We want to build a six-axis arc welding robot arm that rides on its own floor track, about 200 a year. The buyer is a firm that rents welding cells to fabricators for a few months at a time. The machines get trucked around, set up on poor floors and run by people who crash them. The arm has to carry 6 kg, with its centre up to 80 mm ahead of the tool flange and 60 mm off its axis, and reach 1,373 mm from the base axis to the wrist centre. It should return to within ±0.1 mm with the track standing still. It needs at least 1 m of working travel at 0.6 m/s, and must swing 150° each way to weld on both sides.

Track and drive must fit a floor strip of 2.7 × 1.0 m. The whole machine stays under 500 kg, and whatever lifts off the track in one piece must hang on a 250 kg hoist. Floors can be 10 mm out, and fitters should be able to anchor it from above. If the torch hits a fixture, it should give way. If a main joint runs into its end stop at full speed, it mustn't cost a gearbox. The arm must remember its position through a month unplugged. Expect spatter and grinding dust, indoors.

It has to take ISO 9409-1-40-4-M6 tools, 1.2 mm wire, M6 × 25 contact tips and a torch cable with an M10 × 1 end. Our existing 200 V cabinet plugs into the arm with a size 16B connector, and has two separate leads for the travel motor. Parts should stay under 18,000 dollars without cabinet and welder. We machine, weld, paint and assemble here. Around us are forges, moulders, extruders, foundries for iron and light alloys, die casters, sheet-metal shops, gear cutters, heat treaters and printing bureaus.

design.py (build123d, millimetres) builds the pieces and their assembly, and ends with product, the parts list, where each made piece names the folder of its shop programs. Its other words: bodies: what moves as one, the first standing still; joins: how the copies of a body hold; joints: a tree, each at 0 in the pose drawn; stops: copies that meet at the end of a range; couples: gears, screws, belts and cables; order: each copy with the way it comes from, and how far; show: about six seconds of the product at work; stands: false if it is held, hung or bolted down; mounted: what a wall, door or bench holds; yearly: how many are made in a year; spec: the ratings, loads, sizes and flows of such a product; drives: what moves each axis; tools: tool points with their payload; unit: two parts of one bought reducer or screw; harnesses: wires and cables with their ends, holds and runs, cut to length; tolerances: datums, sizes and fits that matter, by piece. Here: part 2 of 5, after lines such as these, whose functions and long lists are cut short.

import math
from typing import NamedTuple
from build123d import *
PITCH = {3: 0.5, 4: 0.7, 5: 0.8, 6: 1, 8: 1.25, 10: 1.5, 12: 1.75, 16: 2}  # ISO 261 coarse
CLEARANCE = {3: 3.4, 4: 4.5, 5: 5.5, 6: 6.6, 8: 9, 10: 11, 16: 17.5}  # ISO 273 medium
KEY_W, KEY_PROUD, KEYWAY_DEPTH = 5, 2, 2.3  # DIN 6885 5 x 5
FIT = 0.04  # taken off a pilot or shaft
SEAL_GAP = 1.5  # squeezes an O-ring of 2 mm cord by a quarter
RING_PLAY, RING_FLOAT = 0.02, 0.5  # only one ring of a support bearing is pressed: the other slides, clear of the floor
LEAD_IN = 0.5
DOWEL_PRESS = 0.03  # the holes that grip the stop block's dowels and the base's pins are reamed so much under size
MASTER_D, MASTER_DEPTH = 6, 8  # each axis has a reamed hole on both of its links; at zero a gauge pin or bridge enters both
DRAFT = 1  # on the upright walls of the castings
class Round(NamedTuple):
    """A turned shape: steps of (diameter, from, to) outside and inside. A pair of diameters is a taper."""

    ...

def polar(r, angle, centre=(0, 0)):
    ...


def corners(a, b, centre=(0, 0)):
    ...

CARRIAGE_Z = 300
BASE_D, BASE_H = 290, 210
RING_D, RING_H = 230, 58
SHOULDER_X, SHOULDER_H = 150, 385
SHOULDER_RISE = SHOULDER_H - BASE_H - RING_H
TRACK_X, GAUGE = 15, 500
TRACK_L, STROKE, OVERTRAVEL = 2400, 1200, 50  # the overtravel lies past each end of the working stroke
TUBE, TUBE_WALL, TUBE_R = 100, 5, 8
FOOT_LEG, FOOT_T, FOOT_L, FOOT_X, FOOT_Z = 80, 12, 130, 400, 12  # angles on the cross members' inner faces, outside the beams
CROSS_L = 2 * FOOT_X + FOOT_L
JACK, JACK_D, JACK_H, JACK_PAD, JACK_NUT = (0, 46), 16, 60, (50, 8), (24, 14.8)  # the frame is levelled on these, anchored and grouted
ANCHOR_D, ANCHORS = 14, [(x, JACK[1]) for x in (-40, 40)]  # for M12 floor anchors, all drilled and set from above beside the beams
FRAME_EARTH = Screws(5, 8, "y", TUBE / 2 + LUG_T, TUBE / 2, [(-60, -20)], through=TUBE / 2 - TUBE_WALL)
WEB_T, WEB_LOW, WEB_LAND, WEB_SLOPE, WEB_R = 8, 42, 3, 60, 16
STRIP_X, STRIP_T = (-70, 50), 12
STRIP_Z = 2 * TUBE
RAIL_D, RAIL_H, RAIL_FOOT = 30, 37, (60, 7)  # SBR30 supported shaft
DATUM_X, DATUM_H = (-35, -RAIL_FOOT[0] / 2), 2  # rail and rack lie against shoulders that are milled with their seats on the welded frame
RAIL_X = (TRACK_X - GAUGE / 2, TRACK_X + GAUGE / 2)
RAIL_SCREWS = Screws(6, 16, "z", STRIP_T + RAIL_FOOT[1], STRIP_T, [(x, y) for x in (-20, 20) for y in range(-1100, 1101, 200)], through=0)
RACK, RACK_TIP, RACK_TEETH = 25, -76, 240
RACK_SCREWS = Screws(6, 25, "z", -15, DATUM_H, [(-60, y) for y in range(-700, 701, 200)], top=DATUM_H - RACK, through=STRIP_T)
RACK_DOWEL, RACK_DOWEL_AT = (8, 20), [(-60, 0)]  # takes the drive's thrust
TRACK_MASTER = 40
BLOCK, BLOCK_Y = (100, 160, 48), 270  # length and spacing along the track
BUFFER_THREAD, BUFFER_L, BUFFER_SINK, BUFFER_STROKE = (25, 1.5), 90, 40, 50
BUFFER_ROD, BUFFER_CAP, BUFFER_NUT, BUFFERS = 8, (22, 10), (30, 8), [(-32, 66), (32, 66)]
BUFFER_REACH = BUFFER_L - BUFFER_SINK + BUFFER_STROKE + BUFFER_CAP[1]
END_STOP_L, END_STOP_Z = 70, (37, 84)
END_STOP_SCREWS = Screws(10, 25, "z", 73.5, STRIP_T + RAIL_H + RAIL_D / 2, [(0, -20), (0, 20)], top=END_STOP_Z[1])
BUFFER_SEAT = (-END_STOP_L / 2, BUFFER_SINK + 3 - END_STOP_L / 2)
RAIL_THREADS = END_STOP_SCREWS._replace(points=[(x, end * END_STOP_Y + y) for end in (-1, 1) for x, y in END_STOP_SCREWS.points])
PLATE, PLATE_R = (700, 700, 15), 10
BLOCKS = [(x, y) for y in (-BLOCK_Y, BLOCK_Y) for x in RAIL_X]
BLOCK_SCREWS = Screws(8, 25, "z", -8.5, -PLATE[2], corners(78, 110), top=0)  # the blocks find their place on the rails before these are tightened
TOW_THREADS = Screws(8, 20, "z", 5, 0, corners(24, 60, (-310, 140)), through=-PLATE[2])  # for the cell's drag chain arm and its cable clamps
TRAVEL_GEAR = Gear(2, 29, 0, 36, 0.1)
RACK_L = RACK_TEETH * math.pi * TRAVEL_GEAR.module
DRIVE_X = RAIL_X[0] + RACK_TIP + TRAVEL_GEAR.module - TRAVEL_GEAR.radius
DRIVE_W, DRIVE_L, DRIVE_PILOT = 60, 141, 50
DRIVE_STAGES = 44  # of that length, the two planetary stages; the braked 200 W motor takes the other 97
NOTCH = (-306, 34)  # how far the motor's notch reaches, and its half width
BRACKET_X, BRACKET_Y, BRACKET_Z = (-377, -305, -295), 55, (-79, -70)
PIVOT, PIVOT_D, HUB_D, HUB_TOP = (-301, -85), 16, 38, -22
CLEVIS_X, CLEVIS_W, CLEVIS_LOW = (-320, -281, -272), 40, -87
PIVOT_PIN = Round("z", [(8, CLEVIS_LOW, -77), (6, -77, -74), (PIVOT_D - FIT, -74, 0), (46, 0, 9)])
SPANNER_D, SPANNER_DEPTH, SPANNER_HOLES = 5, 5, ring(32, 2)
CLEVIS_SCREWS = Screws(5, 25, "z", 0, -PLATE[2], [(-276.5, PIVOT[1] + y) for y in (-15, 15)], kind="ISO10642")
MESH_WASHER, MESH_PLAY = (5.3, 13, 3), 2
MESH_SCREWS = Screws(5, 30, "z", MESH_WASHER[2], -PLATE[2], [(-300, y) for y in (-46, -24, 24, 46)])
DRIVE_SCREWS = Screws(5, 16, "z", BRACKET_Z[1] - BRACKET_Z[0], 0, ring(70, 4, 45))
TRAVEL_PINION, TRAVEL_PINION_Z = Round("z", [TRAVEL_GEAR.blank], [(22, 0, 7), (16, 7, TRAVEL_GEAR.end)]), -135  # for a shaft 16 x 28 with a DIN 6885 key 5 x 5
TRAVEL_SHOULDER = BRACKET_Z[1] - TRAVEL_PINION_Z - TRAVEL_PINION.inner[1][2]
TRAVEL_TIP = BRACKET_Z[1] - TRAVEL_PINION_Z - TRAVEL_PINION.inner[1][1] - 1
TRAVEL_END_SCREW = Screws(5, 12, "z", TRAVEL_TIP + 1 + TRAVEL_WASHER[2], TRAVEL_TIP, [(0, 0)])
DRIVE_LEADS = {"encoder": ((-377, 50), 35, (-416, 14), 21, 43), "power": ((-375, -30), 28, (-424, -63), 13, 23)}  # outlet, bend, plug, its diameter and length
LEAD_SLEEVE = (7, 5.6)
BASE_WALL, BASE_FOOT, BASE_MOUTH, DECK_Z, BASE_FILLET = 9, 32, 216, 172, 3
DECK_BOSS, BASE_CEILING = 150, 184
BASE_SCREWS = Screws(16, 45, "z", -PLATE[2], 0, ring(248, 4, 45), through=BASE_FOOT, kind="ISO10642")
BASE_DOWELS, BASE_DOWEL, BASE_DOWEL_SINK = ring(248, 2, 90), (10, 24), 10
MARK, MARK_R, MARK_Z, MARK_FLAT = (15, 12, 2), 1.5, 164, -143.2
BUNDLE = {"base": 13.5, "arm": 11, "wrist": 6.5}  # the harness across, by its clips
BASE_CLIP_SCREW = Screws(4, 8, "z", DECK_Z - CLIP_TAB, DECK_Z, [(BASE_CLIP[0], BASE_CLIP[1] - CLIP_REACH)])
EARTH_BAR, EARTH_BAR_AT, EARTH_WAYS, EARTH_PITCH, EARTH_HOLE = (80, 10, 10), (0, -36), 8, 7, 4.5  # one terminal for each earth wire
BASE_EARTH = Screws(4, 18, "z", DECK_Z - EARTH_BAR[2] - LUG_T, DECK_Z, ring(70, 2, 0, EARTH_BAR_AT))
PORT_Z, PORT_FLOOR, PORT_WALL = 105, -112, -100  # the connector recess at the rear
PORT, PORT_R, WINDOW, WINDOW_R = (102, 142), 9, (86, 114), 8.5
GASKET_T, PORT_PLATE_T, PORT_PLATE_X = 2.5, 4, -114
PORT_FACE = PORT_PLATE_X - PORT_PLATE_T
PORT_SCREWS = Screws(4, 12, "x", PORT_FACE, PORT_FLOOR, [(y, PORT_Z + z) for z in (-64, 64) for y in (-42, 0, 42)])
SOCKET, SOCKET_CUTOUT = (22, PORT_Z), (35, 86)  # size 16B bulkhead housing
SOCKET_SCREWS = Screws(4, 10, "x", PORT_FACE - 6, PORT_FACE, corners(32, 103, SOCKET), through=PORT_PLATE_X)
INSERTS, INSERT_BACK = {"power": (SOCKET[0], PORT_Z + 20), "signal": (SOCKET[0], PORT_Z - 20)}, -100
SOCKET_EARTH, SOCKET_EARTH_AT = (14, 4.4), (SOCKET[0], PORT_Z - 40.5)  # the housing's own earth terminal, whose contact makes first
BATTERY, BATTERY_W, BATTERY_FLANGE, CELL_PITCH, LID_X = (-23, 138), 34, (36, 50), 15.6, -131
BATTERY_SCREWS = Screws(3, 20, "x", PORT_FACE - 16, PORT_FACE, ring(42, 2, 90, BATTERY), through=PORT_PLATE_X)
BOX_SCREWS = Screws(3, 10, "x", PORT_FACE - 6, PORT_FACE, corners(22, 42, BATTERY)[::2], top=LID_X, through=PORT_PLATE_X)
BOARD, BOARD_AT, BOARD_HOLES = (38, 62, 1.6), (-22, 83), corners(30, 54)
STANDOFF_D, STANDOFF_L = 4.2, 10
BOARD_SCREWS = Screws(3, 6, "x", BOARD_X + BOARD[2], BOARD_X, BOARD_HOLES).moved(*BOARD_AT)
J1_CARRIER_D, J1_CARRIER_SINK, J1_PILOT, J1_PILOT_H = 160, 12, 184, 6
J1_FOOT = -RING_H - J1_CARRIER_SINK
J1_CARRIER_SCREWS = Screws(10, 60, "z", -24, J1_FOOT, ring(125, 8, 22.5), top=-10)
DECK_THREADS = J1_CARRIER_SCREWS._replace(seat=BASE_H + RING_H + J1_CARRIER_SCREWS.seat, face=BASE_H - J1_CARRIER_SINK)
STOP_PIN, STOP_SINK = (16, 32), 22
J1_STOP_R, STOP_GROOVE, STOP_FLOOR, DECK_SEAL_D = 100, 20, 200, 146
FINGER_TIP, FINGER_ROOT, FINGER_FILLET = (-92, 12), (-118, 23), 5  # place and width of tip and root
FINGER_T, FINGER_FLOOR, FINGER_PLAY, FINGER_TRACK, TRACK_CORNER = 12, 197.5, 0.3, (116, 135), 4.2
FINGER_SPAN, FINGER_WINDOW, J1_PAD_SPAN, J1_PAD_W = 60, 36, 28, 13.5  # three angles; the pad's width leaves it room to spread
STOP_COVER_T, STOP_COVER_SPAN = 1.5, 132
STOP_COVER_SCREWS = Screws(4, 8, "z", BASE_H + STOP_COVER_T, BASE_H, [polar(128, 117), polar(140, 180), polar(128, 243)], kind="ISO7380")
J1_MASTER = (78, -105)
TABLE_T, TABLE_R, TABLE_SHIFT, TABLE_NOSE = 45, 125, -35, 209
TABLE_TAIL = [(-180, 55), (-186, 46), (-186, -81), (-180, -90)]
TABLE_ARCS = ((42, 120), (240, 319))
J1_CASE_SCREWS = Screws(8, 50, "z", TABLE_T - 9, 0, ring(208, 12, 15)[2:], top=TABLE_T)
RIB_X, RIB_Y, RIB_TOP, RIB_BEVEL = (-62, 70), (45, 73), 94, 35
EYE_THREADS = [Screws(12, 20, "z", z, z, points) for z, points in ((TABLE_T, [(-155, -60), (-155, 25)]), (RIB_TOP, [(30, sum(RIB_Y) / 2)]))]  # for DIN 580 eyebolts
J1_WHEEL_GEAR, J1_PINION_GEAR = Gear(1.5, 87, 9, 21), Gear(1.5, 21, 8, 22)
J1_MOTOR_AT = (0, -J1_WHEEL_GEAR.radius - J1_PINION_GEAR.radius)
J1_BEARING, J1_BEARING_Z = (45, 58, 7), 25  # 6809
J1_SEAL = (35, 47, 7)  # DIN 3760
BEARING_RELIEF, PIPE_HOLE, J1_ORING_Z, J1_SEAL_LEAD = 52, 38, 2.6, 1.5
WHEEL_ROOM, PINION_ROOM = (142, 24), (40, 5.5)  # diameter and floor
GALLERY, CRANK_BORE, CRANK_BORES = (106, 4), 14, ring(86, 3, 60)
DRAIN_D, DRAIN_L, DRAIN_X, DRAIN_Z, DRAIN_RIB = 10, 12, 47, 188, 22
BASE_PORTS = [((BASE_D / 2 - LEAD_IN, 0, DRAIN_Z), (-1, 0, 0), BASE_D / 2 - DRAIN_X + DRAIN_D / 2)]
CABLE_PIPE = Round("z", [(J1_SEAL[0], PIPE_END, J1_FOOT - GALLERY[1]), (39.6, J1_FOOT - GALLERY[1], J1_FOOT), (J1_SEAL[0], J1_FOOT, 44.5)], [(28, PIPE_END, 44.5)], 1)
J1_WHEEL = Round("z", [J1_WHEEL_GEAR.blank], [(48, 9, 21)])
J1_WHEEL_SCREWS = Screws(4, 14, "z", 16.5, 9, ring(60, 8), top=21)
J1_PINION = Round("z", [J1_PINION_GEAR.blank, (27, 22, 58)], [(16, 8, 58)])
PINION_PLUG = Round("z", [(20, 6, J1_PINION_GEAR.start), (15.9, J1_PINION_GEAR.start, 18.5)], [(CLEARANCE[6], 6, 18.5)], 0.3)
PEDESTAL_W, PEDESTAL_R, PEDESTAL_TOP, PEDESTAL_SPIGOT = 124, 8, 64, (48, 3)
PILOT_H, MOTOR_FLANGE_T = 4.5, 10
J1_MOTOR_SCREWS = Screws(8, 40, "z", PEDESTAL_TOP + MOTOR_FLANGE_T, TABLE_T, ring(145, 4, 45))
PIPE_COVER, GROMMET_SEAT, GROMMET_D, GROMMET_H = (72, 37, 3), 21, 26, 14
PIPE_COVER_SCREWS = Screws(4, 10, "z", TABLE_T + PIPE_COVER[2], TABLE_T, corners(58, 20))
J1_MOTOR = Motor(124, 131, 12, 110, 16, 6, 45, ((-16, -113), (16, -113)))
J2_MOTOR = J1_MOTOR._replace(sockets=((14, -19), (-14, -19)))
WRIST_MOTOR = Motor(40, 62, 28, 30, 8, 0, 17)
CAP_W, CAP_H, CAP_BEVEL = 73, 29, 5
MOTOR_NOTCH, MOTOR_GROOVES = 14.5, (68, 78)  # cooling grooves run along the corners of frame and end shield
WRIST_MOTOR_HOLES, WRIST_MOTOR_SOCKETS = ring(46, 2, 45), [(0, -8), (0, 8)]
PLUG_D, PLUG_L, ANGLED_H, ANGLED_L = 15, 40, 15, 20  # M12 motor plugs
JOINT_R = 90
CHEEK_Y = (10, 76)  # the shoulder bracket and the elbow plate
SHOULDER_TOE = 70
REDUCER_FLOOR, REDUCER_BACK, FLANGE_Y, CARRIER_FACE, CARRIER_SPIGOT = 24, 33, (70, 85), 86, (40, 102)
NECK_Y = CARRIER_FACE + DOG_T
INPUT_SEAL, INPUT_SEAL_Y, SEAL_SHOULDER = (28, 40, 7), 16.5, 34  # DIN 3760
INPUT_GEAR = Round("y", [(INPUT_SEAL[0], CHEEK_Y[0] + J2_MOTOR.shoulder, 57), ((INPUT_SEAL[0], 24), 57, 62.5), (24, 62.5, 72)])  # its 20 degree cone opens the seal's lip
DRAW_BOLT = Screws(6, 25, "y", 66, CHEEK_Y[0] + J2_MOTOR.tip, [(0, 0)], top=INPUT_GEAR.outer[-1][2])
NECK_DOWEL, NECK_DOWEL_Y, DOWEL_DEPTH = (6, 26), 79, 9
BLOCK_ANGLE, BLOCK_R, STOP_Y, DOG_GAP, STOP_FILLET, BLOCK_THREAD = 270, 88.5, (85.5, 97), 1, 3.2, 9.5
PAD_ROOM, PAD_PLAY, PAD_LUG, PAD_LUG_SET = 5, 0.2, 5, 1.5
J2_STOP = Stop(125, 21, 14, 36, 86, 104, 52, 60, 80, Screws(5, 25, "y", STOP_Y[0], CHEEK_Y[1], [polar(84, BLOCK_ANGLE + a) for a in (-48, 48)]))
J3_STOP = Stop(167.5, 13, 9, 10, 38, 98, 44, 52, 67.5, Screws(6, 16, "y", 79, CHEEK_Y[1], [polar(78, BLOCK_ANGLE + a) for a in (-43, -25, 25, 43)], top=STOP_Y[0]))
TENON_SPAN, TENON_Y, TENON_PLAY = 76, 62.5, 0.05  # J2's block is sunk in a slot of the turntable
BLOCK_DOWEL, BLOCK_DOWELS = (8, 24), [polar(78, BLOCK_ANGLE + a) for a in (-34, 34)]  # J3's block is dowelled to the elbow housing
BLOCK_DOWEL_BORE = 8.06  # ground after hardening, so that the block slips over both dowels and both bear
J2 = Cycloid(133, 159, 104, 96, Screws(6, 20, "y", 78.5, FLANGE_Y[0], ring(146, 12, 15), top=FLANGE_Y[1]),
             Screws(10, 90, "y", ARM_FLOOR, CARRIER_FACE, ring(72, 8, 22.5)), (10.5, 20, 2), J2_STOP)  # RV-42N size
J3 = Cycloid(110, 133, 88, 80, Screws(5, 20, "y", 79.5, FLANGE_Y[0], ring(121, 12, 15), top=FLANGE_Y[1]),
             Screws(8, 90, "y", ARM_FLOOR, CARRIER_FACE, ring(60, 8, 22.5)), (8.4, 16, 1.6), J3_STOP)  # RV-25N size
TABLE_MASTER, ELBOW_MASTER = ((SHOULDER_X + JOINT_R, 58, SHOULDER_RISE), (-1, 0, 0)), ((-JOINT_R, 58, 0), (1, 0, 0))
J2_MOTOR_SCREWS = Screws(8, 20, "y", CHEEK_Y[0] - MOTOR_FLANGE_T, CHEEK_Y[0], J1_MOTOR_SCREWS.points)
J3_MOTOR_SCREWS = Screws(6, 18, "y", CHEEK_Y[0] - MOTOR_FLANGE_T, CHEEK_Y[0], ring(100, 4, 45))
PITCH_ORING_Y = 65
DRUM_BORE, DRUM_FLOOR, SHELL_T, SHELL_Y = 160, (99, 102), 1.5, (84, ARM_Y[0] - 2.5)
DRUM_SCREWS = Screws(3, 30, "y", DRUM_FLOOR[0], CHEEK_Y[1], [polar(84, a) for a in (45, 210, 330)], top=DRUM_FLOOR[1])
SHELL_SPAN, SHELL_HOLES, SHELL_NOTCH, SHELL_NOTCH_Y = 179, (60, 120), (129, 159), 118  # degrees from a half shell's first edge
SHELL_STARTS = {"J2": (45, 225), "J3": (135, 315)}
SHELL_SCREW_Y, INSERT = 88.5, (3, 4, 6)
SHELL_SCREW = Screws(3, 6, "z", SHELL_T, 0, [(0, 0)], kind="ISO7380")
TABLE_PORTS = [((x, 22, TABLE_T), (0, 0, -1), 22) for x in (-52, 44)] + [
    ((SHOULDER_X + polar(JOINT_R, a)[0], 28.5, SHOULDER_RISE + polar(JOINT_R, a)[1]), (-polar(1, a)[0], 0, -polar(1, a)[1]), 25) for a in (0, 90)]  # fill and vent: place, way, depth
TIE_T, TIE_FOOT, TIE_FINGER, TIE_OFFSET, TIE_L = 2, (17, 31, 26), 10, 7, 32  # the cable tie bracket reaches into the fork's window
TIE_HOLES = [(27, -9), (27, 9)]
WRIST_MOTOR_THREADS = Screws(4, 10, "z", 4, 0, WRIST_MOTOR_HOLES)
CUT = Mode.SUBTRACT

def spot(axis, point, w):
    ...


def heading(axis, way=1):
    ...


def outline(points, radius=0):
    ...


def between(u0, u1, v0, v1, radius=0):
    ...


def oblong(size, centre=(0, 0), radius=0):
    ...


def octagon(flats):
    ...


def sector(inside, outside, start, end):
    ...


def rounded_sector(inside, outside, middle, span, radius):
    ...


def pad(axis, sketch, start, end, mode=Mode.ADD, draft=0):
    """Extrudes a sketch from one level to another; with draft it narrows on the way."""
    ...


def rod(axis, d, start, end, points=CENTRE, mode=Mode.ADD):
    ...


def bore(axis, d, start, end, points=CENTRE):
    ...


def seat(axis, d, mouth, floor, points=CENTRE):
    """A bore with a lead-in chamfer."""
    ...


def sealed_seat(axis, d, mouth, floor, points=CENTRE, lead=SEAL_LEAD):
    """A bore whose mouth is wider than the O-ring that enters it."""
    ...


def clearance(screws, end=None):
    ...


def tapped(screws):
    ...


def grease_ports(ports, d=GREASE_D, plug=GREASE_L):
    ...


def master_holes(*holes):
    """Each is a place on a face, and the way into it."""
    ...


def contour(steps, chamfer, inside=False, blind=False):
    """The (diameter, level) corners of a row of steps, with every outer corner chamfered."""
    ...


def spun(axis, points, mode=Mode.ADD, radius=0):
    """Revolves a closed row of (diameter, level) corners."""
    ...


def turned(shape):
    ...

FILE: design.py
def gear_outline(gear):
    """Involute teeth of 20 degrees, the first on the sketch's x."""
    pressure, step = math.radians(20), 360 / gear.teeth
    base, root, tip = gear.radius * math.cos(pressure), gear.radius - 1.25 * gear.module, gear.radius + gear.module

    def half_tooth(r):
        roll = math.acos(base / max(r, base))
        return math.degrees((math.pi * gear.module / 2 - gear.backlash) / (2 * gear.radius) + math.tan(pressure) - pressure - math.tan(roll) + roll)

    radii, edges = [root + (tip - root) * k / 6 for k in range(7)], []
    for k in range(gear.teeth):
        rising = [polar(r, k * step - half_tooth(r)) for r in radii]
        falling = [polar(r, k * step + half_tooth(r)) for r in radii[::-1]]
        edges += [Edge.make_spline(rising), Edge.make_three_point_arc(rising[-1], polar(tip, k * step), falling[0]), Edge.make_spline(falling),
                  Edge.make_three_point_arc(falling[-1], polar(root, (k + 0.5) * step), polar(root, (k + 1) * step - half_tooth(root)))]
    return Face(Wire(edges))


def toothed(shape, gear):
    """A gear with its hub and bore."""
    start, end = shape.inner[0][1], shape.inner[-1][2]
    pad(shape.axis, gear_outline(gear), gear.start, gear.end)
    for step in shape.outer:
        if step != gear.blank:
            rod(shape.axis, *step)
    spun(shape.axis, [(0, start), *contour(shape.inner, shape.chamfer, True), (0, end)], CUT)


def keyway(axis, d, start, end, width=KEY_W):
    pad(axis, between(0, d / 2 + KEYWAY_DEPTH * width / KEY_W, -width / 2, width / 2), start, end, CUT)


def key(axis, d, start, end, width=KEY_W):
    pad(axis, between(0, d / 2 + KEY_PROUD * width / KEY_W, (FIT - width) / 2, (width - FIT) / 2), start, end)


def groove(axis, d, at):
    """For an O-ring of 2 mm cord, squeezed by a quarter."""
    spun(axis, corners(4, 2.7, (d - 1, at)), CUT)


# ---------------------------------------------------------------- track


def square_tube(axis, length):
    pad(axis, oblong((TUBE, TUBE), radius=TUBE_R), -length / 2, length / 2)
    pad(axis, oblong([TUBE - 2 * TUBE_WALL] * 2, radius=TUBE_R - TUBE_WALL), -length / 2, length / 2, CUT)


def make_beam():
    with BuildPart() as beam:
        square_tube("y", TRACK_L)
    return beam.part


def make_cross_member():
    with BuildPart() as member:
        square_tube("x", CROSS_L)
        tapped(FRAME_EARTH)
    return member.part


def make_foot():
    with BuildPart() as foot:
        pad("x", outline([(0, 0), (FOOT_LEG, 0), (FOOT_LEG, FOOT_T), (FOOT_T, FOOT_T), (FOOT_T, FOOT_LEG), (0, FOOT_LEG)]), -FOOT_L / 2, FOOT_L / 2)
        bore("z", ANCHOR_D, 0, FOOT_T, ANCHORS)
        bore("z", JACK_D, 0, FOOT_T, [JACK])
    return foot.part


def make_jack():
    with BuildPart() as jack:
        turned(Round("z", [(JACK_PAD[0], 0, JACK_PAD[1]), (JACK_D, JACK_PAD[1], JACK_H)], chamfer=1))
        hexagon_socket(JACK_D / 2, JACK_H, JACK_D / 2)
    return jack.part


def web_outline():
    half = (GAUGE - TUBE) / 2
    foot = half - WEB_LAND - (TUBE - WEB_LOW) / math.tan(math.radians(WEB_SLOPE))
    side = [(half, 0), (half, TUBE), (half - WEB_LAND, TUBE), (foot, WEB_LOW)]
    with BuildSketch() as shape:
        add(outline(side + [(-x, z) for x, z in side[::-1]]))
        fillet(shape.vertices().filter_by_position(Axis.Y, WEB_LOW - 1, WEB_LOW + 1), WEB_R)
    return shape.sketch


def make_web():
    with BuildPart() as web:
        pad("y", web_outline(), -WEB_T / 2, WEB_T / 2)
    return web.part


def make_rail_strip():
    with BuildPart() as strip:
        pad("y", between(*STRIP_X, 0, STRIP_T), -TRACK_L / 2, TRACK_L / 2)
        pad("y", between(*DATUM_X, STRIP_T, STRIP_T + DATUM_H), -TRACK_L / 2, TRACK_L / 2)
        pad("y", between(STRIP_X[0], RACK_TIP + RACK, 0, DATUM_H), -TRACK_L / 2, TRACK_L / 2, CUT)
        tapped(RAIL_SCREWS)
        tapped(RACK_SCREWS)
        bore("z", RACK_DOWEL[0], 0, STRIP_T, RACK_DOWEL_AT)
        bore("z", MASTER_D, STRIP_T, STRIP_T - MASTER_DEPTH, [(TRACK_MASTER, 0)])
    return strip.part


def make_rail():
    side = [(RAIL_FOOT[0] / 2, 0), (RAIL_FOOT[0] / 2, RAIL_FOOT[1]), (13, RAIL_FOOT[1]), (5, 19), (5, 25)]
    with BuildPart() as rail:
        pad("y", outline([(x, STRIP_T + z) for x, z in side + [(-x, z) for x, z in side[::-1]]]), -TRACK_L / 2, TRACK_L / 2)
        rod("y", RAIL_D, -TRACK_L / 2, TRACK_L / 2, [(0, STRIP_T + RAIL_H)])
        clearance(RAIL_SCREWS)
        tapped(RAIL_THREADS)
    return rail.part


def make_rack():
    module, slope = TRAVEL_GEAR.module, math.tan(math.radians(20))
    half = math.pi * module / 4
    gap = [(RACK_TIP, half + module * slope), (RACK_TIP + 2.25 * module, half - 1.25 * module * slope)]
    gap = [(x, -y) for x, y in gap] + gap[::-1]
    edge = [(x, y + k * math.pi * module - RACK_L / 2) for k in range(RACK_TEETH + 1) for x, y in gap][2:-2]
    back = [(gap[1][0], RACK_L / 2), (RACK_TIP + RACK, RACK_L / 2), (RACK_TIP + RACK, -RACK_L / 2), (gap[1][0], -RACK_L / 2)]
    with BuildPart() as rack:
        pad("z", Face(Wire.make_polygon(edge + back)), DATUM_H, DATUM_H - RACK)
        clearance(RACK_SCREWS)
        bore("z", RACK_DOWEL[0], DATUM_H, DATUM_H - RACK, RACK_DOWEL_AT)
    return rack.part


def make_guide_block():
    top, shaft = -PLATE[2], STRIP_Z + STRIP_T + RAIL_H - CARRIAGE_Z
    with BuildPart() as block:
        pad("z", oblong(BLOCK), top, top - BLOCK[2])
        bore("y", RAIL_D + 0.06, -BLOCK[1], BLOCK[1], [(0, shaft)])
        tapped(BLOCK_SCREWS)
    return block.part


def make_end_stop():
    with BuildPart() as stop:
        pad("z", oblong((BLOCK[0], END_STOP_L)), *END_STOP_Z)
        bore("y", RAIL_D + FIT, -END_STOP_L, END_STOP_L, [(0, STRIP_T + RAIL_H)])
        clearance(END_STOP_SCREWS, STRIP_T + RAIL_H)
        bore("y", BUFFER_THREAD[0], *BUFFER_SEAT, BUFFERS)
        bore("y", BUFFER_THREAD[0] - BUFFER_THREAD[1], BUFFER_SEAT[1], BUFFER_SEAT[1] + 2 * BUFFER_THREAD[1], BUFFERS)
    return stop.part


def make_track_buffer():
    with BuildPart() as buffer:
        turned(Round("z", [(BUFFER_THREAD[0], -BUFFER_SINK, BUFFER_L - BUFFER_SINK)], chamfer=1))
        bore("z", BUFFER_ROD + FIT, 5 - BUFFER_SINK, BUFFER_L)
    return buffer.part


def make_buffer_plunger():
    neck = BUFFER_REACH - BUFFER_CAP[1]
    return make_round(Round("z", [(BUFFER_ROD, neck - BUFFER_L + 10, neck), (BUFFER_CAP[0], neck, BUFFER_REACH)]))


# ---------------------------------------------------------------- carriage and travel drive


def carriage_outline():
    with BuildSketch() as shape:
        add(oblong(PLATE, (TRACK_X, 0), PLATE_R))
        add(between(NOTCH[0] - DRIVE_W, NOTCH[0], -NOTCH[1], NOTCH[1], 8), mode=CUT)
    return shape.sketch


def make_carriage_plate():
    with BuildPart() as plate:
        pad("z", carriage_outline(), -PLATE[2], 0)
        for block in BLOCKS:
            clearance(BLOCK_SCREWS.moved(*block))
        clearance(BASE_SCREWS)
        bore("z", BASE_DOWEL[0] - DOWEL_PRESS, 0, -BASE_DOWEL_SINK - LEAD_IN, BASE_DOWELS)
        seat("z", PIVOT_D, 0, -PLATE[2], [PIVOT])
        clearance(CLEVIS_SCREWS)
        bore("z", MESH_SCREWS.d + MESH_PLAY, 0, -PLATE[2], MESH_SCREWS.points)
        bore("z", MASTER_D, 0, -PLATE[2], [(RAIL_X[1] - TRACK_MASTER, 0)])
        tapped(TOW_THREADS)
    return plate.part


def bracket_wall():
    """The wall and the pivot's hub, seen from above."""
    with BuildSketch() as shape:
        add(between(BRACKET_X[1], BRACKET_X[2], PIVOT[1], BRACKET_Y))
        with Locations(PIVOT):
            Circle(HUB_D / 2)
        fillet(shape.vertices().filter_by_position(Axis.Y, PIVOT[1] + 10, PIVOT[1] + HUB_D / 2), 8.5)
    return shape.sketch


def bracket_foot():
    with BuildSketch() as shape:
        add(outline([(BRACKET_X[2], BRACKET_Y), (BRACKET_X[1], BRACKET_Y), (BRACKET_X[0], NOTCH[1]), (BRACKET_X[0], -NOTCH[1]), polar(HUB_D / 2, 226, PIVOT), (BRACKET_X[2], PIVOT[1])]))
        add(bracket_wall())
    return shape.sketch


def make_drive_bracket():
    with BuildPart() as bracket:
        pad("z", bracket_foot(), *BRACKET_Z)
        pad("z", bracket_wall(), BRACKET_Z[1], HUB_TOP)
        pad("z", between(BRACKET_X[1], BRACKET_X[2], -BRACKET_Y, BRACKET_Y), HUB_TOP, -PLATE[2])
        seat("z", PIVOT_D, HUB_TOP, BRACKET_Z[0], [PIVOT])
        seat("z", DRIVE_PILOT, BRACKET_Z[1], BRACKET_Z[0], [(DRIVE_X, 0)])
        bore("z", CLEARANCE[DRIVE_SCREWS.d], *BRACKET_Z, DRIVE_SCREWS.moved(DRIVE_X, 0).points)
        tapped(MESH_SCREWS)
    return bracket.part


def make_clevis():
    with BuildPart() as clevis:
        pad("y", between(CLEVIS_X[0], CLEVIS_X[2], CLEVIS_LOW, -PLATE[2]), PIVOT[1] - CLEVIS_W / 2, PIVOT[1] + CLEVIS_W / 2)
        pad("x", between(PIVOT[1] - CLEVIS_W, PIVOT[1] + CLEVIS_W, BRACKET_Z[0], HUB_TOP + 0.1), CLEVIS_X[0], CLEVIS_X[1], CUT)
        bore("z", PIVOT_D, -PLATE[2], HUB_TOP, [PIVOT])
        bore("z", PIVOT_PIN.outer[0][0], BRACKET_Z[0], CLEVIS_LOW, [PIVOT])
        tapped(CLEVIS_SCREWS)
    return clevis.part


def make_pivot_pin():
    top = PIVOT_PIN.outer[-1][2]
    with BuildPart() as pin:
        turned(PIVOT_PIN)
        bore("z", SPANNER_D, top, top - SPANNER_DEPTH, SPANNER_HOLES)
    return pin.part


def make_travel_pinion():
    with BuildPart() as pinion:
        toothed(TRAVEL_PINION, TRAVEL_GEAR)
        keyway("z", *TRAVEL_PINION.inner[1])
    return pinion.part


def bevelled_square(width, bevel):
    a, b = width / 2, width / 2 - bevel
    return outline([(a, -b), (a, b), (b, a), (-b, a), (-a, b), (-a, -b), (-b, -a), (b, -a)])


def travel_rotor():
    """Tail, magnet core, sun shaft, planet carriers and output journal, as one solid"""
    return [(10, -104, -85), (30, -85, -DRIVE_STAGES - 10), (12, -DRIVE_STAGES - 10, 4 - DRIVE_STAGES), (40, 4 - DRIVE_STAGES, -3), (21, -3, TRAVEL_SHOULDER)]


def make_travel_motor():
    with BuildPart() as motor:
        pad("z", bevelled_square(DRIVE_W, 3), 0, -11)
        pad("z", bevelled_square(DRIVE_W, 13), -11, -104)
        pad("z", bevelled_square(DRIVE_W - 6, 5), -11, -106)
        pad("z", bevelled_square(DRIVE_W, 12), -106, -DRIVE_L)
        pad("z", bevelled_square(DRIVE_W, 3), -103, -106)  # seam band under the encoder's cover
        pad("x", between(-12, 12, -DRIVE_L, -129, 2), DRIVE_W / 2, 43)  # encoder lead's outlet, and its gland
        pad("x", between(-8, 8, -131, -120, 1), DRIVE_W / 2, 42)
        pad("x", between(-14, 14, -95, -67, 2), DRIVE_W / 2, 43)  # power lead's outlet, with a sloped top, and its gland
        pad("y", outline([(34, -95), (43, -95), (43, -86)]), -14, 14, CUT)
        pad("x", between(-11, 11, -69, -40, 2), DRIVE_W / 2, 42)
        for d, start, end in travel_rotor():
            bore("z", d + 0.1, start - 0.1, end + 0.1)
        tapped(DRIVE_SCREWS)
    return motor.part


def make_travel_shaft():
    d = TRAVEL_PINION.inner[1][0]
    with BuildPart() as shaft:
        turned(Round("z", [*travel_rotor(), (d - FIT / 2, TRAVEL_SHOULDER, TRAVEL_TIP)]))
        key("z", d, TRAVEL_SHOULDER + 3, TRAVEL_TIP - 3)
        tapped(TRAVEL_END_SCREW)
    return shaft.part


def make_travel_lead(use):
    """The stiff sleeve of a motor lead, with its moulded plug."""
    outlet, bend, (x, z), d, length = DRIVE_LEADS[use]
    with BuildPart() as lead:
        with BuildLine(Plane.XZ):
            FilletPolyline(outlet, (outlet[0], z), (x, z), radius=bend)
        with BuildSketch(Plane((outlet[0], 0, outlet[1]))):
            Circle(LEAD_SLEEVE[0] / 2)
            Circle(LEAD_SLEEVE[1] / 2, mode=CUT)
        sweep()
        ribs = [(d, start, start + 0.08) for start in (0, 0.2, 0.5, 0.67)] + [(d + 2, 0.35, 0.43)] if use == "encoder" else [(d, 0, 0.55)]
        for size, start, end in ((d - 2, 0, 0.75), (d - 4, 0.75, 1), *ribs):
            rod("x", size, x - start * length, x - end * length, [(0, z)])
        pad("x", between(-2, 2, z - d / 2 - 3, z), x - 0.4 * length + 4, x - 0.4 * length - 4)  # latch
        bore("x", d - 7, x - 0.8 * length, x - length, [(0, z)])
    return lead.part


# ---------------------------------------------------------------- base


def base_room(stock=0):
    """The hollow that the core leaves."""
    inside = BASE_D - 2 * BASE_WALL
    with BuildPart() as room:
        rod("z", inside, BASE_FOOT, BASE_CEILING)
        bore("z", DECK_BOSS, DECK_Z, BASE_CEILING)
        pad("z", between(0, BASE_D, -DRAIN_RIB / 2, DRAIN_RIB / 2), DECK_Z, BASE_CEILING, CUT)
        pad("x", oblong((BASE_D, BASE_D), (0, PORT_Z)), PORT_WALL, -BASE_D, CUT)
        fillet(room.edges(), BASE_FILLET)
        rod("z", BASE_MOUTH, -stock, BASE_FOOT + BASE_FILLET)
        pad("x", oblong((BASE_D, 2 * BASE_D), (0, PORT_Z)), PORT_WALL, -BASE_D, CUT)
    return room.part


def mark_pocket():
    return oblong((MARK[0] + 1, MARK[1] + 1), (0, MARK_Z), MARK_R + 0.5)


def finger_track():
    return rounded_sector(*FINGER_TRACK, 180, FINGER_SPAN + 2 * J1_PAD_SPAN, TRACK_CORNER)


def finger_pocket():
    """The track, and the window through which the finger reaches into the pin's groove."""
    with BuildSketch() as shape:
        add(finger_track())
        add(rounded_sector(J1_STOP_R - STOP_GROOVE / 2, sum(FINGER_TRACK) / 2, 180, FINGER_WINDOW, TRACK_CORNER))
    return shape.sketch


def make_base():
    deck = BASE_H - J1_CARRIER_SINK
    with BuildPart() as base:
        rod("z", BASE_D, 0, BASE_H)
        add(base_room(), mode=CUT)
        pad("x", oblong(PORT, (0, PORT_Z), PORT_R), PORT_FLOOR, -BASE_D, CUT)
        pad("x", oblong(WINDOW, (0, PORT_Z), WINDOW_R), PORT_FLOOR, PORT_WALL + 1, CUT)
        pad("y", mark_pocket(), MARK_FLAT, -BASE_D, CUT)
        spun("z", corners(2 * STOP_GROOVE, 2 * (BASE_H - STOP_FLOOR), (2 * J1_STOP_R, BASE_H)), CUT)
        pad("z", finger_pocket(), BASE_H, FINGER_FLOOR, CUT)
        seat("z", J1_CARRIER_D, BASE_H, deck)
        bore("z", GALLERY[0], deck, deck - GALLERY[1])
        seat("z", J1_SEAL[0] + FIT, deck - GALLERY[1], DECK_Z)
        bore("z", DRAIN_D - PITCH[DRAIN_D], deck, DRAIN_Z, [(DRAIN_X, 0)])
        grease_ports(BASE_PORTS, DRAIN_D, DRAIN_L)
        bore("z", MASTER_D, BASE_H, BASE_H - MASTER_DEPTH, [J1_MASTER])
        bore("z", BASE_DOWEL[0], 0, BASE_FOOT, BASE_DOWELS)
        for screws in (BASE_SCREWS, DECK_THREADS, PORT_SCREWS, STOP_COVER_SCREWS, BASE_CLIP_SCREW, BASE_EARTH):
            tapped(screws)
    return base.part


def finger_outline():
    inside, outside = FINGER_TRACK[0] + FINGER_PLAY, FINGER_TRACK[1] - FINGER_PLAY
    side = [(x, width / 2) for x, width in (FINGER_TIP, FINGER_ROOT)]
    with BuildSketch() as shape:
        add(rounded_sector(inside, outside, 180, FINGER_SPAN, 1))
        add(outline(side + [(x, -y) for x, y in side[::-1]]))
        nose = shape.vertices().filter_by_position(Axis.Y, -FINGER_ROOT[1], FINGER_ROOT[1]).group_by(Axis.X)
        fillet(nose[-2], FINGER_FILLET)
        fillet(shape.vertices().group_by(Axis.X)[-1], 3)
    return shape.sketch


def make_stop_finger():
    with BuildPart() as finger:
        pad("z", finger_outline(), FINGER_FLOOR, FINGER_FLOOR + FINGER_T)
    return finger.part


def make_j1_crush_pad():
    start = 180 + FINGER_SPAN / 2
    with BuildPart() as piece:
        pad("z", sector(FINGER_TRACK[1] - J1_PAD_W, FINGER_TRACK[1], start, start + J1_PAD_SPAN), -FINGER_T / 2, FINGER_T / 2)
        fillet(piece.edges().filter_by(Axis.Z).sort_by(Axis.Y)[0], TRACK_CORNER + FINGER_PLAY)
    return piece.part


def stop_cover_outline():
    with BuildSketch() as shape:
        add(rounded_sector(RING_D / 2 + 1, BASE_D / 2, 180, STOP_COVER_SPAN, 3))
        with Locations(*STOP_COVER_SCREWS.points):
            Circle(CLEARANCE[STOP_COVER_SCREWS.d] / 2, mode=CUT)
    return shape.sketch


def make_stop_cover():
    with BuildPart() as cover:
        pad("z", stop_cover_outline(), BASE_H, STOP_COVER_SCREWS.seat)
    return cover.part


def make_earth_bar():
    # Its clamping screws are left out
    x, y = EARTH_BAR_AT
    with BuildPart() as bar:
        pad("z", oblong(EARTH_BAR, EARTH_BAR_AT), DECK_Z, DECK_Z - EARTH_BAR[2])
        bore("y", EARTH_HOLE, y - EARTH_BAR[1], y + 3, [(x + EARTH_PITCH * (k - (EARTH_WAYS - 1) / 2), DECK_Z - EARTH_BAR[2] / 2) for k in range(EARTH_WAYS)])
        clearance(BASE_EARTH)
    return bar.part


def make_zero_mark():
    with BuildPart() as mark:
        pad("z", oblong(MARK, radius=MARK_R), 0, MARK[2])
    return mark.part


def port_outline():
    return oblong((PORT[0] - 2, PORT[1] - 2), (0, PORT_Z), PORT_R - 1)

def make_port_gasket():
    with BuildPart() as gasket:
        pad("x", port_outline(), 0, GASKET_T)
        pad("x", oblong(WINDOW, (0, PORT_Z), WINDOW_R), 0, GASKET_T, CUT)
        bore("x", CLEARANCE[PORT_SCREWS.d], 0, GASKET_T, PORT_SCREWS.points)
    return gasket.part


def connector_blank():
    with BuildSketch() as shape:
        add(port_outline())
        add(oblong(SOCKET_CUTOUT, SOCKET, 2), mode=CUT)
        add(oblong([BATTERY_W + 0.6] * 2, BATTERY, 2), mode=CUT)
    return shape.sketch


def make_connector_plate():
    with BuildPart() as plate:
        pad("x", connector_blank(), PORT_FACE, PORT_PLATE_X)
        clearance(PORT_SCREWS)
        tapped(SOCKET_SCREWS)
        tapped(BATTERY_SCREWS)
        tapped(BOX_SCREWS)
        bore("x", STANDOFF_D, PORT_FACE, PORT_PLATE_X, BOARD_SCREWS.points)
    return plate.part


def make_base_socket():
    with BuildPart() as socket:
        pad("x", oblong((43, 113), SOCKET, 4), PORT_FACE, SOCKET_SCREWS.seat)
        pad("x", oblong((43, 93), SOCKET, 4), PORT_FACE, -BASE_D / 2)
        pad("x", oblong((35, 82), SOCKET, 2), PORT_FACE - 12, -BASE_D / 2, CUT)
        for at in INSERTS.values():
            pad("x", oblong((30, 36), at, 2), PORT_FACE, -BASE_D / 2, CUT)
        pad("x", oblong(SOCKET_EARTH, SOCKET_EARTH_AT), PORT_FACE, INSERT_BACK)
        bore("x", 3, INSERT_BACK, INSERT_BACK - 8, [SOCKET_EARTH_AT])
        rod("y", 5, SOCKET[0] - 24.5, SOCKET[0] - 21.5, [(-134, PORT_Z - 25), (-134, PORT_Z + 25)])  # pegs for the hood's levers
        rod("y", 5, SOCKET[0] + 21.5, SOCKET[0] + 24.5, [(-134, PORT_Z - 25), (-134, PORT_Z + 25)])
        clearance(SOCKET_SCREWS)
    return socket.part


def make_socket_insert(rows):
    with BuildPart() as insert:
        pad("x", oblong((30, 36), radius=2), INSERT_BACK, -140)
        bore("x", 2.2, -140, -132, [(4.4 * (i - 2.5), 5 * (j - (rows - 1) / 2)) for i in range(6) for j in range(rows)])
    return insert.part


def make_battery_box():
    with BuildPart() as box:
        pad("x", oblong((BATTERY_W, BATTERY_W), BATTERY, 3), PORT_FACE, LID_X + 53)
        pad("x", oblong(BATTERY_FLANGE, BATTERY, 4), PORT_FACE, LID_X)
        bore("x", 14.8, LID_X, LID_X + 50.5, corners(CELL_PITCH, CELL_PITCH, BATTERY))  # IEC LR6
        clearance(BATTERY_SCREWS)
        clearance(BOX_SCREWS)
    return box.part


def make_battery_lid():
    with BuildPart() as lid:
        pad("x", oblong(BATTERY_FLANGE, BATTERY, 4), LID_X, BATTERY_SCREWS.seat)
        clearance(BATTERY_SCREWS)
    return lid.part


def make_encoder_board():
    with BuildPart() as board:
        pad("z", oblong(BOARD), 0, BOARD[2])
        bore("z", 3.2, 0, BOARD[2], BOARD_HOLES)
    return board.part


# ---------------------------------------------------------------- J1


def make_round(shape):
    with BuildPart() as piece:
        turned(shape)
    return piece.part


def make_cable_pipe():
    return make_round(CABLE_PIPE)


def make_j1_carrier():
    with BuildPart() as carrier:
        turned(Round("z", [(J1_CARRIER_D - FIT, J1_FOOT, -45), (176, -45, -24), (J1_CARRIER_D - FIT, -24, -10)], [(37, J1_FOOT, -40.1), (56.1, -40.1, -30.1), (64.1, -30.1, -21.9), (56.1, -21.9, -10)]))
        spun("z", corners(5.4, 2 * SEAL_GAP, (DECK_SEAL_D, J1_FOOT)), CUT)
        bore("z", CRANK_BORE, J1_FOOT, J1_CARRIER_SCREWS.top, CRANK_BORES)
        clearance(J1_CARRIER_SCREWS)
    return carrier.part


def make_j1_case():
    low = 1 - RING_H
    with BuildPart() as case:
        turned(Round("z", [(RING_D, low, 0), (J1_PILOT - FIT, 0, J1_PILOT_H - 1)], [(160.1, low, -45.05), (176.1, -45.05, -23.95), (160.1, -23.95, -10), (176, -10, J1_PILOT_H - 1)]))
        groove("z", J1_PILOT, J1_ORING_Z)
        tapped(J1_CASE_SCREWS)
        bore("z", STOP_PIN[0], low, low + STOP_SINK, [(J1_STOP_R, 0)])
    return case.part


def make_j1_input():
    with BuildPart() as sleeve:
        turned(Round("z", [(56, -40, -30), (64, -30, -22), (56, -22, -4), (70, -4, J1_WHEEL_GEAR.start), (J1_WHEEL.inner[0][0] - FIT, J1_WHEEL_GEAR.start, J1_BEARING_Z), (J1_BEARING[0] + 0.01, J1_BEARING_Z, 32)], [(38, -40, 32)]))
        tapped(J1_WHEEL_SCREWS)
    return sleeve.part


def make_j1_wheel():
    with BuildPart() as wheel:
        toothed(J1_WHEEL, J1_WHEEL_GEAR)
        clearance(J1_WHEEL_SCREWS)
    return wheel.part


def make_j1_pinion():
    with BuildPart() as pinion:
        toothed(J1_PINION, J1_PINION_GEAR)
        keyway("z", *J1_PINION.inner[0])
    return pinion.part


def make_pinion_plug():
    return make_round(PINION_PLUG)


def make_pedestal():
    low = TABLE_T - PEDESTAL_SPIGOT[1]
    with BuildPart() as pedestal:
        pad("z", oblong((PEDESTAL_W, PEDESTAL_W), radius=PEDESTAL_R), TABLE_T, PEDESTAL_TOP)
        turned(Round("z", [(PEDESTAL_SPIGOT[0] - FIT, low, TABLE_T + 1)]))
        seat("z", J1_MOTOR.pilot, PEDESTAL_TOP, PEDESTAL_TOP - PILOT_H)
        bore("z", PINION_ROOM[0], low, PEDESTAL_TOP)
        clearance(J1_MOTOR_SCREWS)
    return pedestal.part


def table_plan():
    far = [polar(TABLE_R, a) for a in (TABLE_ARCS[0][0], 90, TABLE_ARCS[0][1])]
    near = [polar(TABLE_R, a, (0, TABLE_SHIFT)) for a in (TABLE_ARCS[1][0], 270, TABLE_ARCS[1][1])]
    with BuildSketch() as shape:
        with BuildLine():
            ThreePointArc(*far)
            Polyline(far[-1], *TABLE_TAIL, near[0])
            ThreePointArc(*near)
            Polyline(near[-1], (TABLE_NOSE, CHEEK_Y[0]), (TABLE_NOSE, CHEEK_Y[1] - 2), (far[0][0] + 1, CHEEK_Y[1] - 2), far[0])
        make_face()
    return shape.sketch


def shoulder_outline():
    centre = (SHOULDER_X, SHOULDER_RISE)
    arc = [polar(JOINT_R, a, centre) for a in (-20, 90, 180 - DRAFT)]
    with BuildSketch() as shape:
        with BuildLine():
            ThreePointArc(*arc)
            Polyline(arc[-1], (SHOULDER_X - JOINT_R - 1.5, TABLE_T), (SHOULDER_X + SHOULDER_TOE, TABLE_T), arc[0])
        make_face()
    return shape.sketch


def turntable_casting():
    with BuildPart() as casting:
        pad("z", between(*RIB_X, *RIB_Y, 4), TABLE_T, RIB_TOP, draft=1.5)
        pad("y", outline([(RIB_X[0], RIB_TOP - RIB_BEVEL), (RIB_X[0] + RIB_BEVEL, RIB_TOP), (RIB_X[0], RIB_TOP)]), *RIB_Y, CUT)
        pad("z", table_plan(), 0, TABLE_T, draft=DRAFT)
        root = casting.faces().filter_by(Plane.XY).filter_by_position(Axis.Z, TABLE_T - 1, TABLE_T + 1)[0].inner_wires()[0]
        fillet(root.edges(), BASE_FILLET)
        pad("y", shoulder_outline(), *CHEEK_Y)
    return casting.part


def reducer_seat(joint, motor, centre=(0, 0)):
    """The motor's pilot on one side of a cheek, the reducer's pocket on the other."""
    seat("y", motor.pilot, CHEEK_Y[0], CHEEK_Y[0] + PILOT_H, [centre])
    bore("y", joint.flange + 1, CHEEK_Y[1], FLANGE_Y[0], [centre])
    sealed_seat("y", joint.body, FLANGE_Y[0], REDUCER_FLOOR, [centre])
    seat("y", INPUT_SEAL[1], REDUCER_FLOOR, INPUT_SEAL_Y, [centre])
    bore("y", SEAL_SHOULDER, INPUT_SEAL_Y, CHEEK_Y[0], [centre])
    tapped(joint.case_screws.moved(*centre))
    tapped(DRUM_SCREWS.moved(*centre))


def make_turntable():
    bearing_top = J1_BEARING_Z + J1_BEARING[2] + RING_FLOAT
    with BuildPart() as table:
        add(turntable_casting())
        sealed_seat("z", J1_PILOT, 0, J1_PILOT_H, lead=J1_SEAL_LEAD)
        bore("z", WHEEL_ROOM[0], 0, WHEEL_ROOM[1])
        seat("z", J1_BEARING[1] + RING_PLAY, WHEEL_ROOM[1], bearing_top)
        bore("z", BEARING_RELIEF, bearing_top, bearing_top + 1)
        bore("z", PIPE_HOLE, bearing_top, TABLE_T)
        seat("z", J1_SEAL[1], TABLE_T, TABLE_T - J1_SEAL[2])
        seat("z", PEDESTAL_SPIGOT[0], TABLE_T, TABLE_T - PILOT_H, [J1_MOTOR_AT])
        bore("z", PINION_ROOM[0], TABLE_T, PINION_ROOM[1], [J1_MOTOR_AT])
        clearance(J1_CASE_SCREWS)
        tapped(J1_MOTOR_SCREWS.moved(*J1_MOTOR_AT))
        for screws in (PIPE_COVER_SCREWS, *EYE_THREADS):
            tapped(screws)
        bore("z", MASTER_D, 0, TABLE_T, [J1_MASTER])
        master_holes(TABLE_MASTER)
        reducer_seat(J2, J2_MOTOR, (SHOULDER_X, SHOULDER_RISE))
        tapped(J2_MOTOR_SCREWS.moved(SHOULDER_X, SHOULDER_RISE))
        tapped(J2_STOP.screws.moved(SHOULDER_X, SHOULDER_RISE))
        for shape, mouth, floor in tenon_slot():
            pad("y", Pos(SHOULDER_X, SHOULDER_RISE) * shape, mouth, floor, CUT)
        grease_ports(TABLE_PORTS)
    return table.part


def pipe_cover_outline():
    with BuildSketch() as shape:
        add(oblong(PIPE_COVER, radius=4))
        add(between(-PIPE_COVER[0], 0.1, -PIPE_COVER[1], PIPE_COVER[1]), mode=CUT)
        Circle(GROMMET_SEAT / 2, mode=CUT)
        with Locations(*PIPE_COVER_SCREWS.points):
            Circle(CLEARANCE[PIPE_COVER_SCREWS.d] / 2, mode=CUT)
    return shape.sketch


def make_pipe_cover():
    with BuildPart() as cover:
        pad("z", pipe_cover_outline(), TABLE_T, PIPE_COVER_SCREWS.seat)
    return cover.part


def make_pipe_grommet():
    top = PIPE_COVER[2]
    return make_round(Round("z", [(GROMMET_D, -3, 0), (GROMMET_SEAT, 0, top), (GROMMET_D, top, top + 3), ((GROMMET_D - 4, GROMMET_D - 8), top + 3, GROMMET_H)], [(BUNDLE["base"], -3, GROMMET_H)]))


def make_tie_bracket():
    bend = TIE_OFFSET + 2 * TIE_T
    with BuildPart() as bracket:
        rod("y", 4 * TIE_T, -TIE_FINGER / 2, TIE_FINGER / 2, [(bend, 2 * TIE_T)])
        bore("y", 2 * TIE_T, -TIE_FINGER, TIE_FINGER, [(bend, 2 * TIE_T)])
        pad("y", between(0, bend, 0, 2 * TIE_T), -TIE_FINGER, TIE_FINGER, Mode.INTERSECT)
        pad("z", between(TIE_OFFSET, TIE_OFFSET + TIE_T, -TIE_FINGER / 2, TIE_FINGER / 2), 2 * TIE_T, TIE_L)
        pad("z", between(bend, TIE_FOOT[0], -TIE_FINGER / 2, TIE_FINGER / 2), 0, TIE_T)
        pad("z", between(TIE_FOOT[0], TIE_FOOT[1], -TIE_FOOT[2] / 2, TIE_FOOT[2] / 2, 2), 0, TIE_T)
        bore("z", CLEARANCE[4], 0, TIE_T, TIE_HOLES)
    return bracket.part


# ---------------------------------------------------------------- servo motors


def motor_section(motor):
    if motor.pilot == J1_MOTOR.pilot:
        return octagon(motor.width)
    if motor is WRIST_MOTOR:
        return bevelled_square(motor.width, 2)
    with BuildSketch() as shape:
        Rectangle(motor.width, motor.width)
        with GridLocations(motor.width, motor.width, 2, 2):
            RectangleRounded(2 * MOTOR_NOTCH, 2 * MOTOR_NOTCH, 3, mode=CUT)
        with Locations(*[at for span in MOTOR_GROOVES for at in corners(motor.width - 2 * MOTOR_NOTCH, span)]):
            Rectangle(2, 2, mode=CUT)
    return shape.sketch


def rotor_steps(motor, play=0):
    """Tail, magnet core and front journal."""
    journal, core = motor.shaft + 4 + play, motor.width / 2 + play
    back, front = -0.65 * motor.length - play / 2, -0.2 * motor.length + play / 2
    return [(motor.shaft - 2 + play, -motor.length - min(motor.shield, 12) - 8, back), (core, back, front), (journal, front, motor.shoulder + play)]


def shaft_way(motor):
    for d, start, end in rotor_steps(motor, 0.1):
        bore("z", d, start, end)


def brake_size(motor):
    return 0.6 * motor.width, -motor.length, -0.8 * motor.length


def make_stator(motor):
    # Frame, laminations, winding and shaft bearings are one solid
    with BuildPart() as stator:
        pad("z", motor_section(motor), 0 if motor is WRIST_MOTOR else -MOTOR_FLANGE_T, -motor.length)
        if motor is WRIST_MOTOR:
            rod("z", motor.pilot - FIT, 0, 2.5)
            bore("z", motor.shaft + 1, 0, 2.5)
            tapped(WRIST_MOTOR_THREADS)
        shaft_way(motor)
        bore("z", *brake_size(motor))
        if motor.sockets:
            bore("x", 12, motor.width / 2, motor.width / 2 - 8, motor.sockets)  # M12 sockets
    return stator.part


def make_motor_flange(motor):
    screws = J1_MOTOR_SCREWS if motor.width == J1_MOTOR.width else J3_MOTOR_SCREWS
    with BuildPart() as flange:
        pad("z", oblong((motor.width, motor.width), radius=PEDESTAL_R), 0, -MOTOR_FLANGE_T)
        rod("z", motor.pilot - FIT, 0, PILOT_H - SEAL_GAP)
        shaft_way(motor)
        bore("z", CLEARANCE[screws.d], 0, -MOTOR_FLANGE_T, screws.points)
    return flange.part


def shaft_thread(motor):
    d, depth = (3, 9) if motor is WRIST_MOTOR else (6, 16)
    return d, motor.tip, motor.tip - depth


def make_rotor(motor):
    with BuildPart() as rotor:
        turned(Round("z", [*rotor_steps(motor), (motor.shaft - FIT, motor.shoulder, motor.tip)], chamfer=0.3))
        if motor is WRIST_MOTOR:
            key("z", motor.shaft, 8, motor.tip - 1, 3)
        else:
            key("z", motor.shaft, motor.shoulder + 1, motor.tip - 1)
        bore("z", *shaft_thread(motor))
    return rotor.part


def make_brake(motor):
    with BuildPart() as brake:
        rod("z", *brake_size(motor))
        shaft_way(motor)
    return brake.part


def make_end_shield(motor):
    with BuildPart() as shield:
        pad("z", motor_section(motor), -motor.length, -motor.length - motor.shield)
        shaft_way(motor)
    return shield.part


def make_encoder(motor):
    back = -motor.length - motor.shield
    with BuildPart() as encoder:
        if motor is WRIST_MOTOR:
            pad("z", bevelled_square(motor.width, 6), -motor.length, back)
            for at in WRIST_MOTOR_SOCKETS:
                pad("z", oblong((10.4, 7.4), at), back, back + 6.5, CUT)
        else:
            rod("z", 56, back, back - 20)
        shaft_way(motor)
    return encoder.part


def make_encoder_cap(motor):
    back = -motor.length - motor.shield
    with BuildPart() as cap:
        pad("z", octagon(CAP_W), back, back - CAP_H)
        chamfer(cap.edges().group_by(Axis.Z)[0], CAP_BEVEL)
        pad("z", octagon(CAP_W - 7), back, back - CAP_H + 4, CUT)
    return cap.part


def make_plug(angled=False):
    with BuildPart() as plug:
        if angled:
            turned(Round("z", [(12, -6, 0), (PLUG_D, 0, ANGLED_H + 7)]))
            rod("x", 10, 0, ANGLED_L, [(0, ANGLED_H)])
        else:
            turned(Round("z", [(12, -6, 0), (PLUG_D, 0, 14), ((PLUG_D - 2, 9), 14, PLUG_L)]))
    return plug.part


# ---------------------------------------------------------------- J2 and J3


def make_cycloid_case(joint):
    with BuildPart() as case:
        turned(Round("y", [(joint.body - FIT, REDUCER_BACK, FLANGE_Y[0]), (joint.flange, *FLANGE_Y)],
                     [(joint.carrier + 0.1, REDUCER_BACK, 44.95), (joint.carrier + 10.1, 44.95, 68.05), (joint.carrier + 0.1, 68.05, FLANGE_Y[1])], 0.3))
        groove("y", joint.body, PITCH_ORING_Y)
        clearance(joint.case_screws)
    return case.part


def make_cycloid_carrier(joint):
    """The output carrier with its cranks, discs and main bearings as one solid"""
    with BuildPart() as carrier:
        turned(Round("y", [(joint.carrier, 35, 45), (joint.carrier + 10, 45, 68), (joint.carrier, 68, CARRIER_FACE), (CARRIER_SPIGOT[0] - FIT, CARRIER_FACE, CARRIER_SPIGOT[1])]))
        teeth, start, end = INPUT_GEAR.outer[-1]
        seat("y", INPUT_SEAL[0] + 2, 35, start)
        seat("y", teeth + 0.1, start, end + 1)
        bore("y", NECK_DOWEL[0], CARRIER_FACE, NECK_DOWEL_Y, joint.dowel)
        tapped(joint.neck_screws)
    return carrier.part


def make_input_gear():
    start, floor = INPUT_GEAR.outer[0][1], DRAW_BOLT.face + 1
    with BuildPart() as gear:
        turned(INPUT_GEAR)
        seat("y", J2_MOTOR.shaft, start, floor)
        keyway("y", J2_MOTOR.shaft, start, floor)
        clearance(DRAW_BOLT)
    return gear.part


def dog_outline(joint):
    """A hub that rises on two tangents to the root of one tooth."""
    stop, root = joint.stop, joint.stop.pad - PAD_ROOM
    tangent = stop.dog_span / 2 + math.degrees(math.acos(stop.hub / root))
    left, right = ([polar(r, stop.dog_angle + side * a) for r, a in ((stop.hub, tangent), (root, stop.dog_span / 2), (stop.wall - DOG_GAP, stop.dog_span / 2))] for side in (1, -1))
    with BuildSketch() as shape:
        with BuildLine():
            Polyline(*right)
            ThreePointArc(right[-1], polar(stop.wall - DOG_GAP, stop.dog_angle), left[-1])
            Polyline(*left[::-1])
            ThreePointArc(left[0], polar(-stop.hub, stop.dog_angle), right[0])
        make_face()
        fillet([v for v in shape.vertices() if abs(math.hypot(v.X, v.Y) - root) < 0.01], STOP_FILLET)
        Circle((CARRIER_SPIGOT[0] + 0.5) / 2, mode=CUT)
    return shape.sketch


def make_dog(joint):
    """Clamped under the arm's neck, it meets a crush pad 1.5 degrees past each end of the range."""
    with BuildPart() as dog:
        pad("y", dog_outline(joint), CARRIER_FACE, NECK_Y)
        clearance(joint.neck_screws)
        bore("y", CLEARANCE[NECK_DOWEL[0]], CARRIER_FACE, NECK_Y, joint.dowel)
    return dog.part


def make_j2_dog():
    return make_dog(J2)


def make_j3_dog():
    return make_dog(J3)


def block_sector(inside, span, outside=BLOCK_R):
    return sector(inside, outside, BLOCK_ANGLE - span / 2, BLOCK_ANGLE + span / 2)


def block_head(stop):
    """The nose between the pads, and the wall behind them."""
    with BuildSketch() as shape:
        add(block_sector(stop.wall, stop.wall_span))
        add(block_sector(stop.pad - PAD_ROOM + 1, stop.nose_span))
        fillet([v for v in shape.vertices() if abs(v.Y + stop.wall) < 1 and abs(v.X) < 12], STOP_FILLET)
    return shape.sketch


def tenon_outline(play=0, inside=J2_STOP.wall):
    with BuildSketch() as shape:
        add(rounded_sector(inside, BLOCK_R, BLOCK_ANGLE, TENON_SPAN, STOP_FILLET))
        if play:
            offset(amount=play)
    return shape.sketch


def tenon_slot():
    """Outline, mouth and floor of its two depths: the first opens into the pocket of the reducer's flange."""
    return [(tenon_outline(TENON_PLAY, J2_STOP.wall - 2 * STOP_FILLET), CHEEK_Y[1], FLANGE_Y[0]), (tenon_outline(TENON_PLAY), FLANGE_Y[0], TENON_Y - LEAD_IN)]


def stop_block(stop, axis):
    pad("y", block_sector(stop.wall, stop.foot_span), CHEEK_Y[1], STOP_Y[0])
    pad("y", block_head(stop), *STOP_Y)
    bore("y", PAD_LUG, *STOP_Y, stop.lugs)
    clearance(stop.screws)
    with Locations(*shell_seats(axis, on_drum=False)):
        bore("z", SHELL_SCREW.d, 1, -BLOCK_THREAD)
        bore("z", SHELL_SCREW.d - PITCH[SHELL_SCREW.d], 0, -BLOCK_THREAD - 1.5)


def make_j2_stop_block():
    with BuildPart() as block:
        stop_block(J2_STOP, "J2")
        pad("y", tenon_outline(), CHEEK_Y[1], TENON_Y)
        chamfer(block.edges().group_by(Axis.Y)[0], LEAD_IN)
    return block.part


def make_j3_stop_block():
    with BuildPart() as block:
        stop_block(J3_STOP, "J3")
        bore("y", BLOCK_DOWEL_BORE, CHEEK_Y[1], STOP_Y[0], BLOCK_DOWELS)
    return block.part


def make_crush_pad(joint):
    with BuildPart() as piece:
        pad("y", sector(joint.stop.pad, joint.stop.wall - PAD_PLAY, -joint.stop.pad_span / 2, joint.stop.pad_span / 2), *STOP_Y)
        fillet(piece.edges().filter_by(Axis.Y).group_by(Axis.X)[-1], STOP_FILLET)
        rod("y", PAD_LUG - 2 * PAD_PLAY, *STOP_Y, [(joint.stop.wall + PAD_LUG_SET, 0)])
    return piece.part


def make_j2_crush_pad():
    return make_crush_pad(J2)


def make_j3_crush_pad():
    return make_crush_pad(J3)


def radial(angle):
    """A place on a drum's rim whose z points outward."""
    return Plane(spot("y", polar(JOINT_R - SHELL_T, angle), SHELL_SCREW_Y), heading("y"), spot("y", polar(1, angle), 0)).location


def shell_seats(axis, on_drum=True):
    """Three of the shells' screws go into the drum, and one into the wall of the stop block."""
    angles = sorted((start + angle for start in SHELL_STARTS[axis] for angle in SHELL_HOLES), key=lambda angle: abs(angle - BLOCK_ANGLE))
    return [radial(angle) for angle in (angles[1:] if on_drum else angles[:1])]
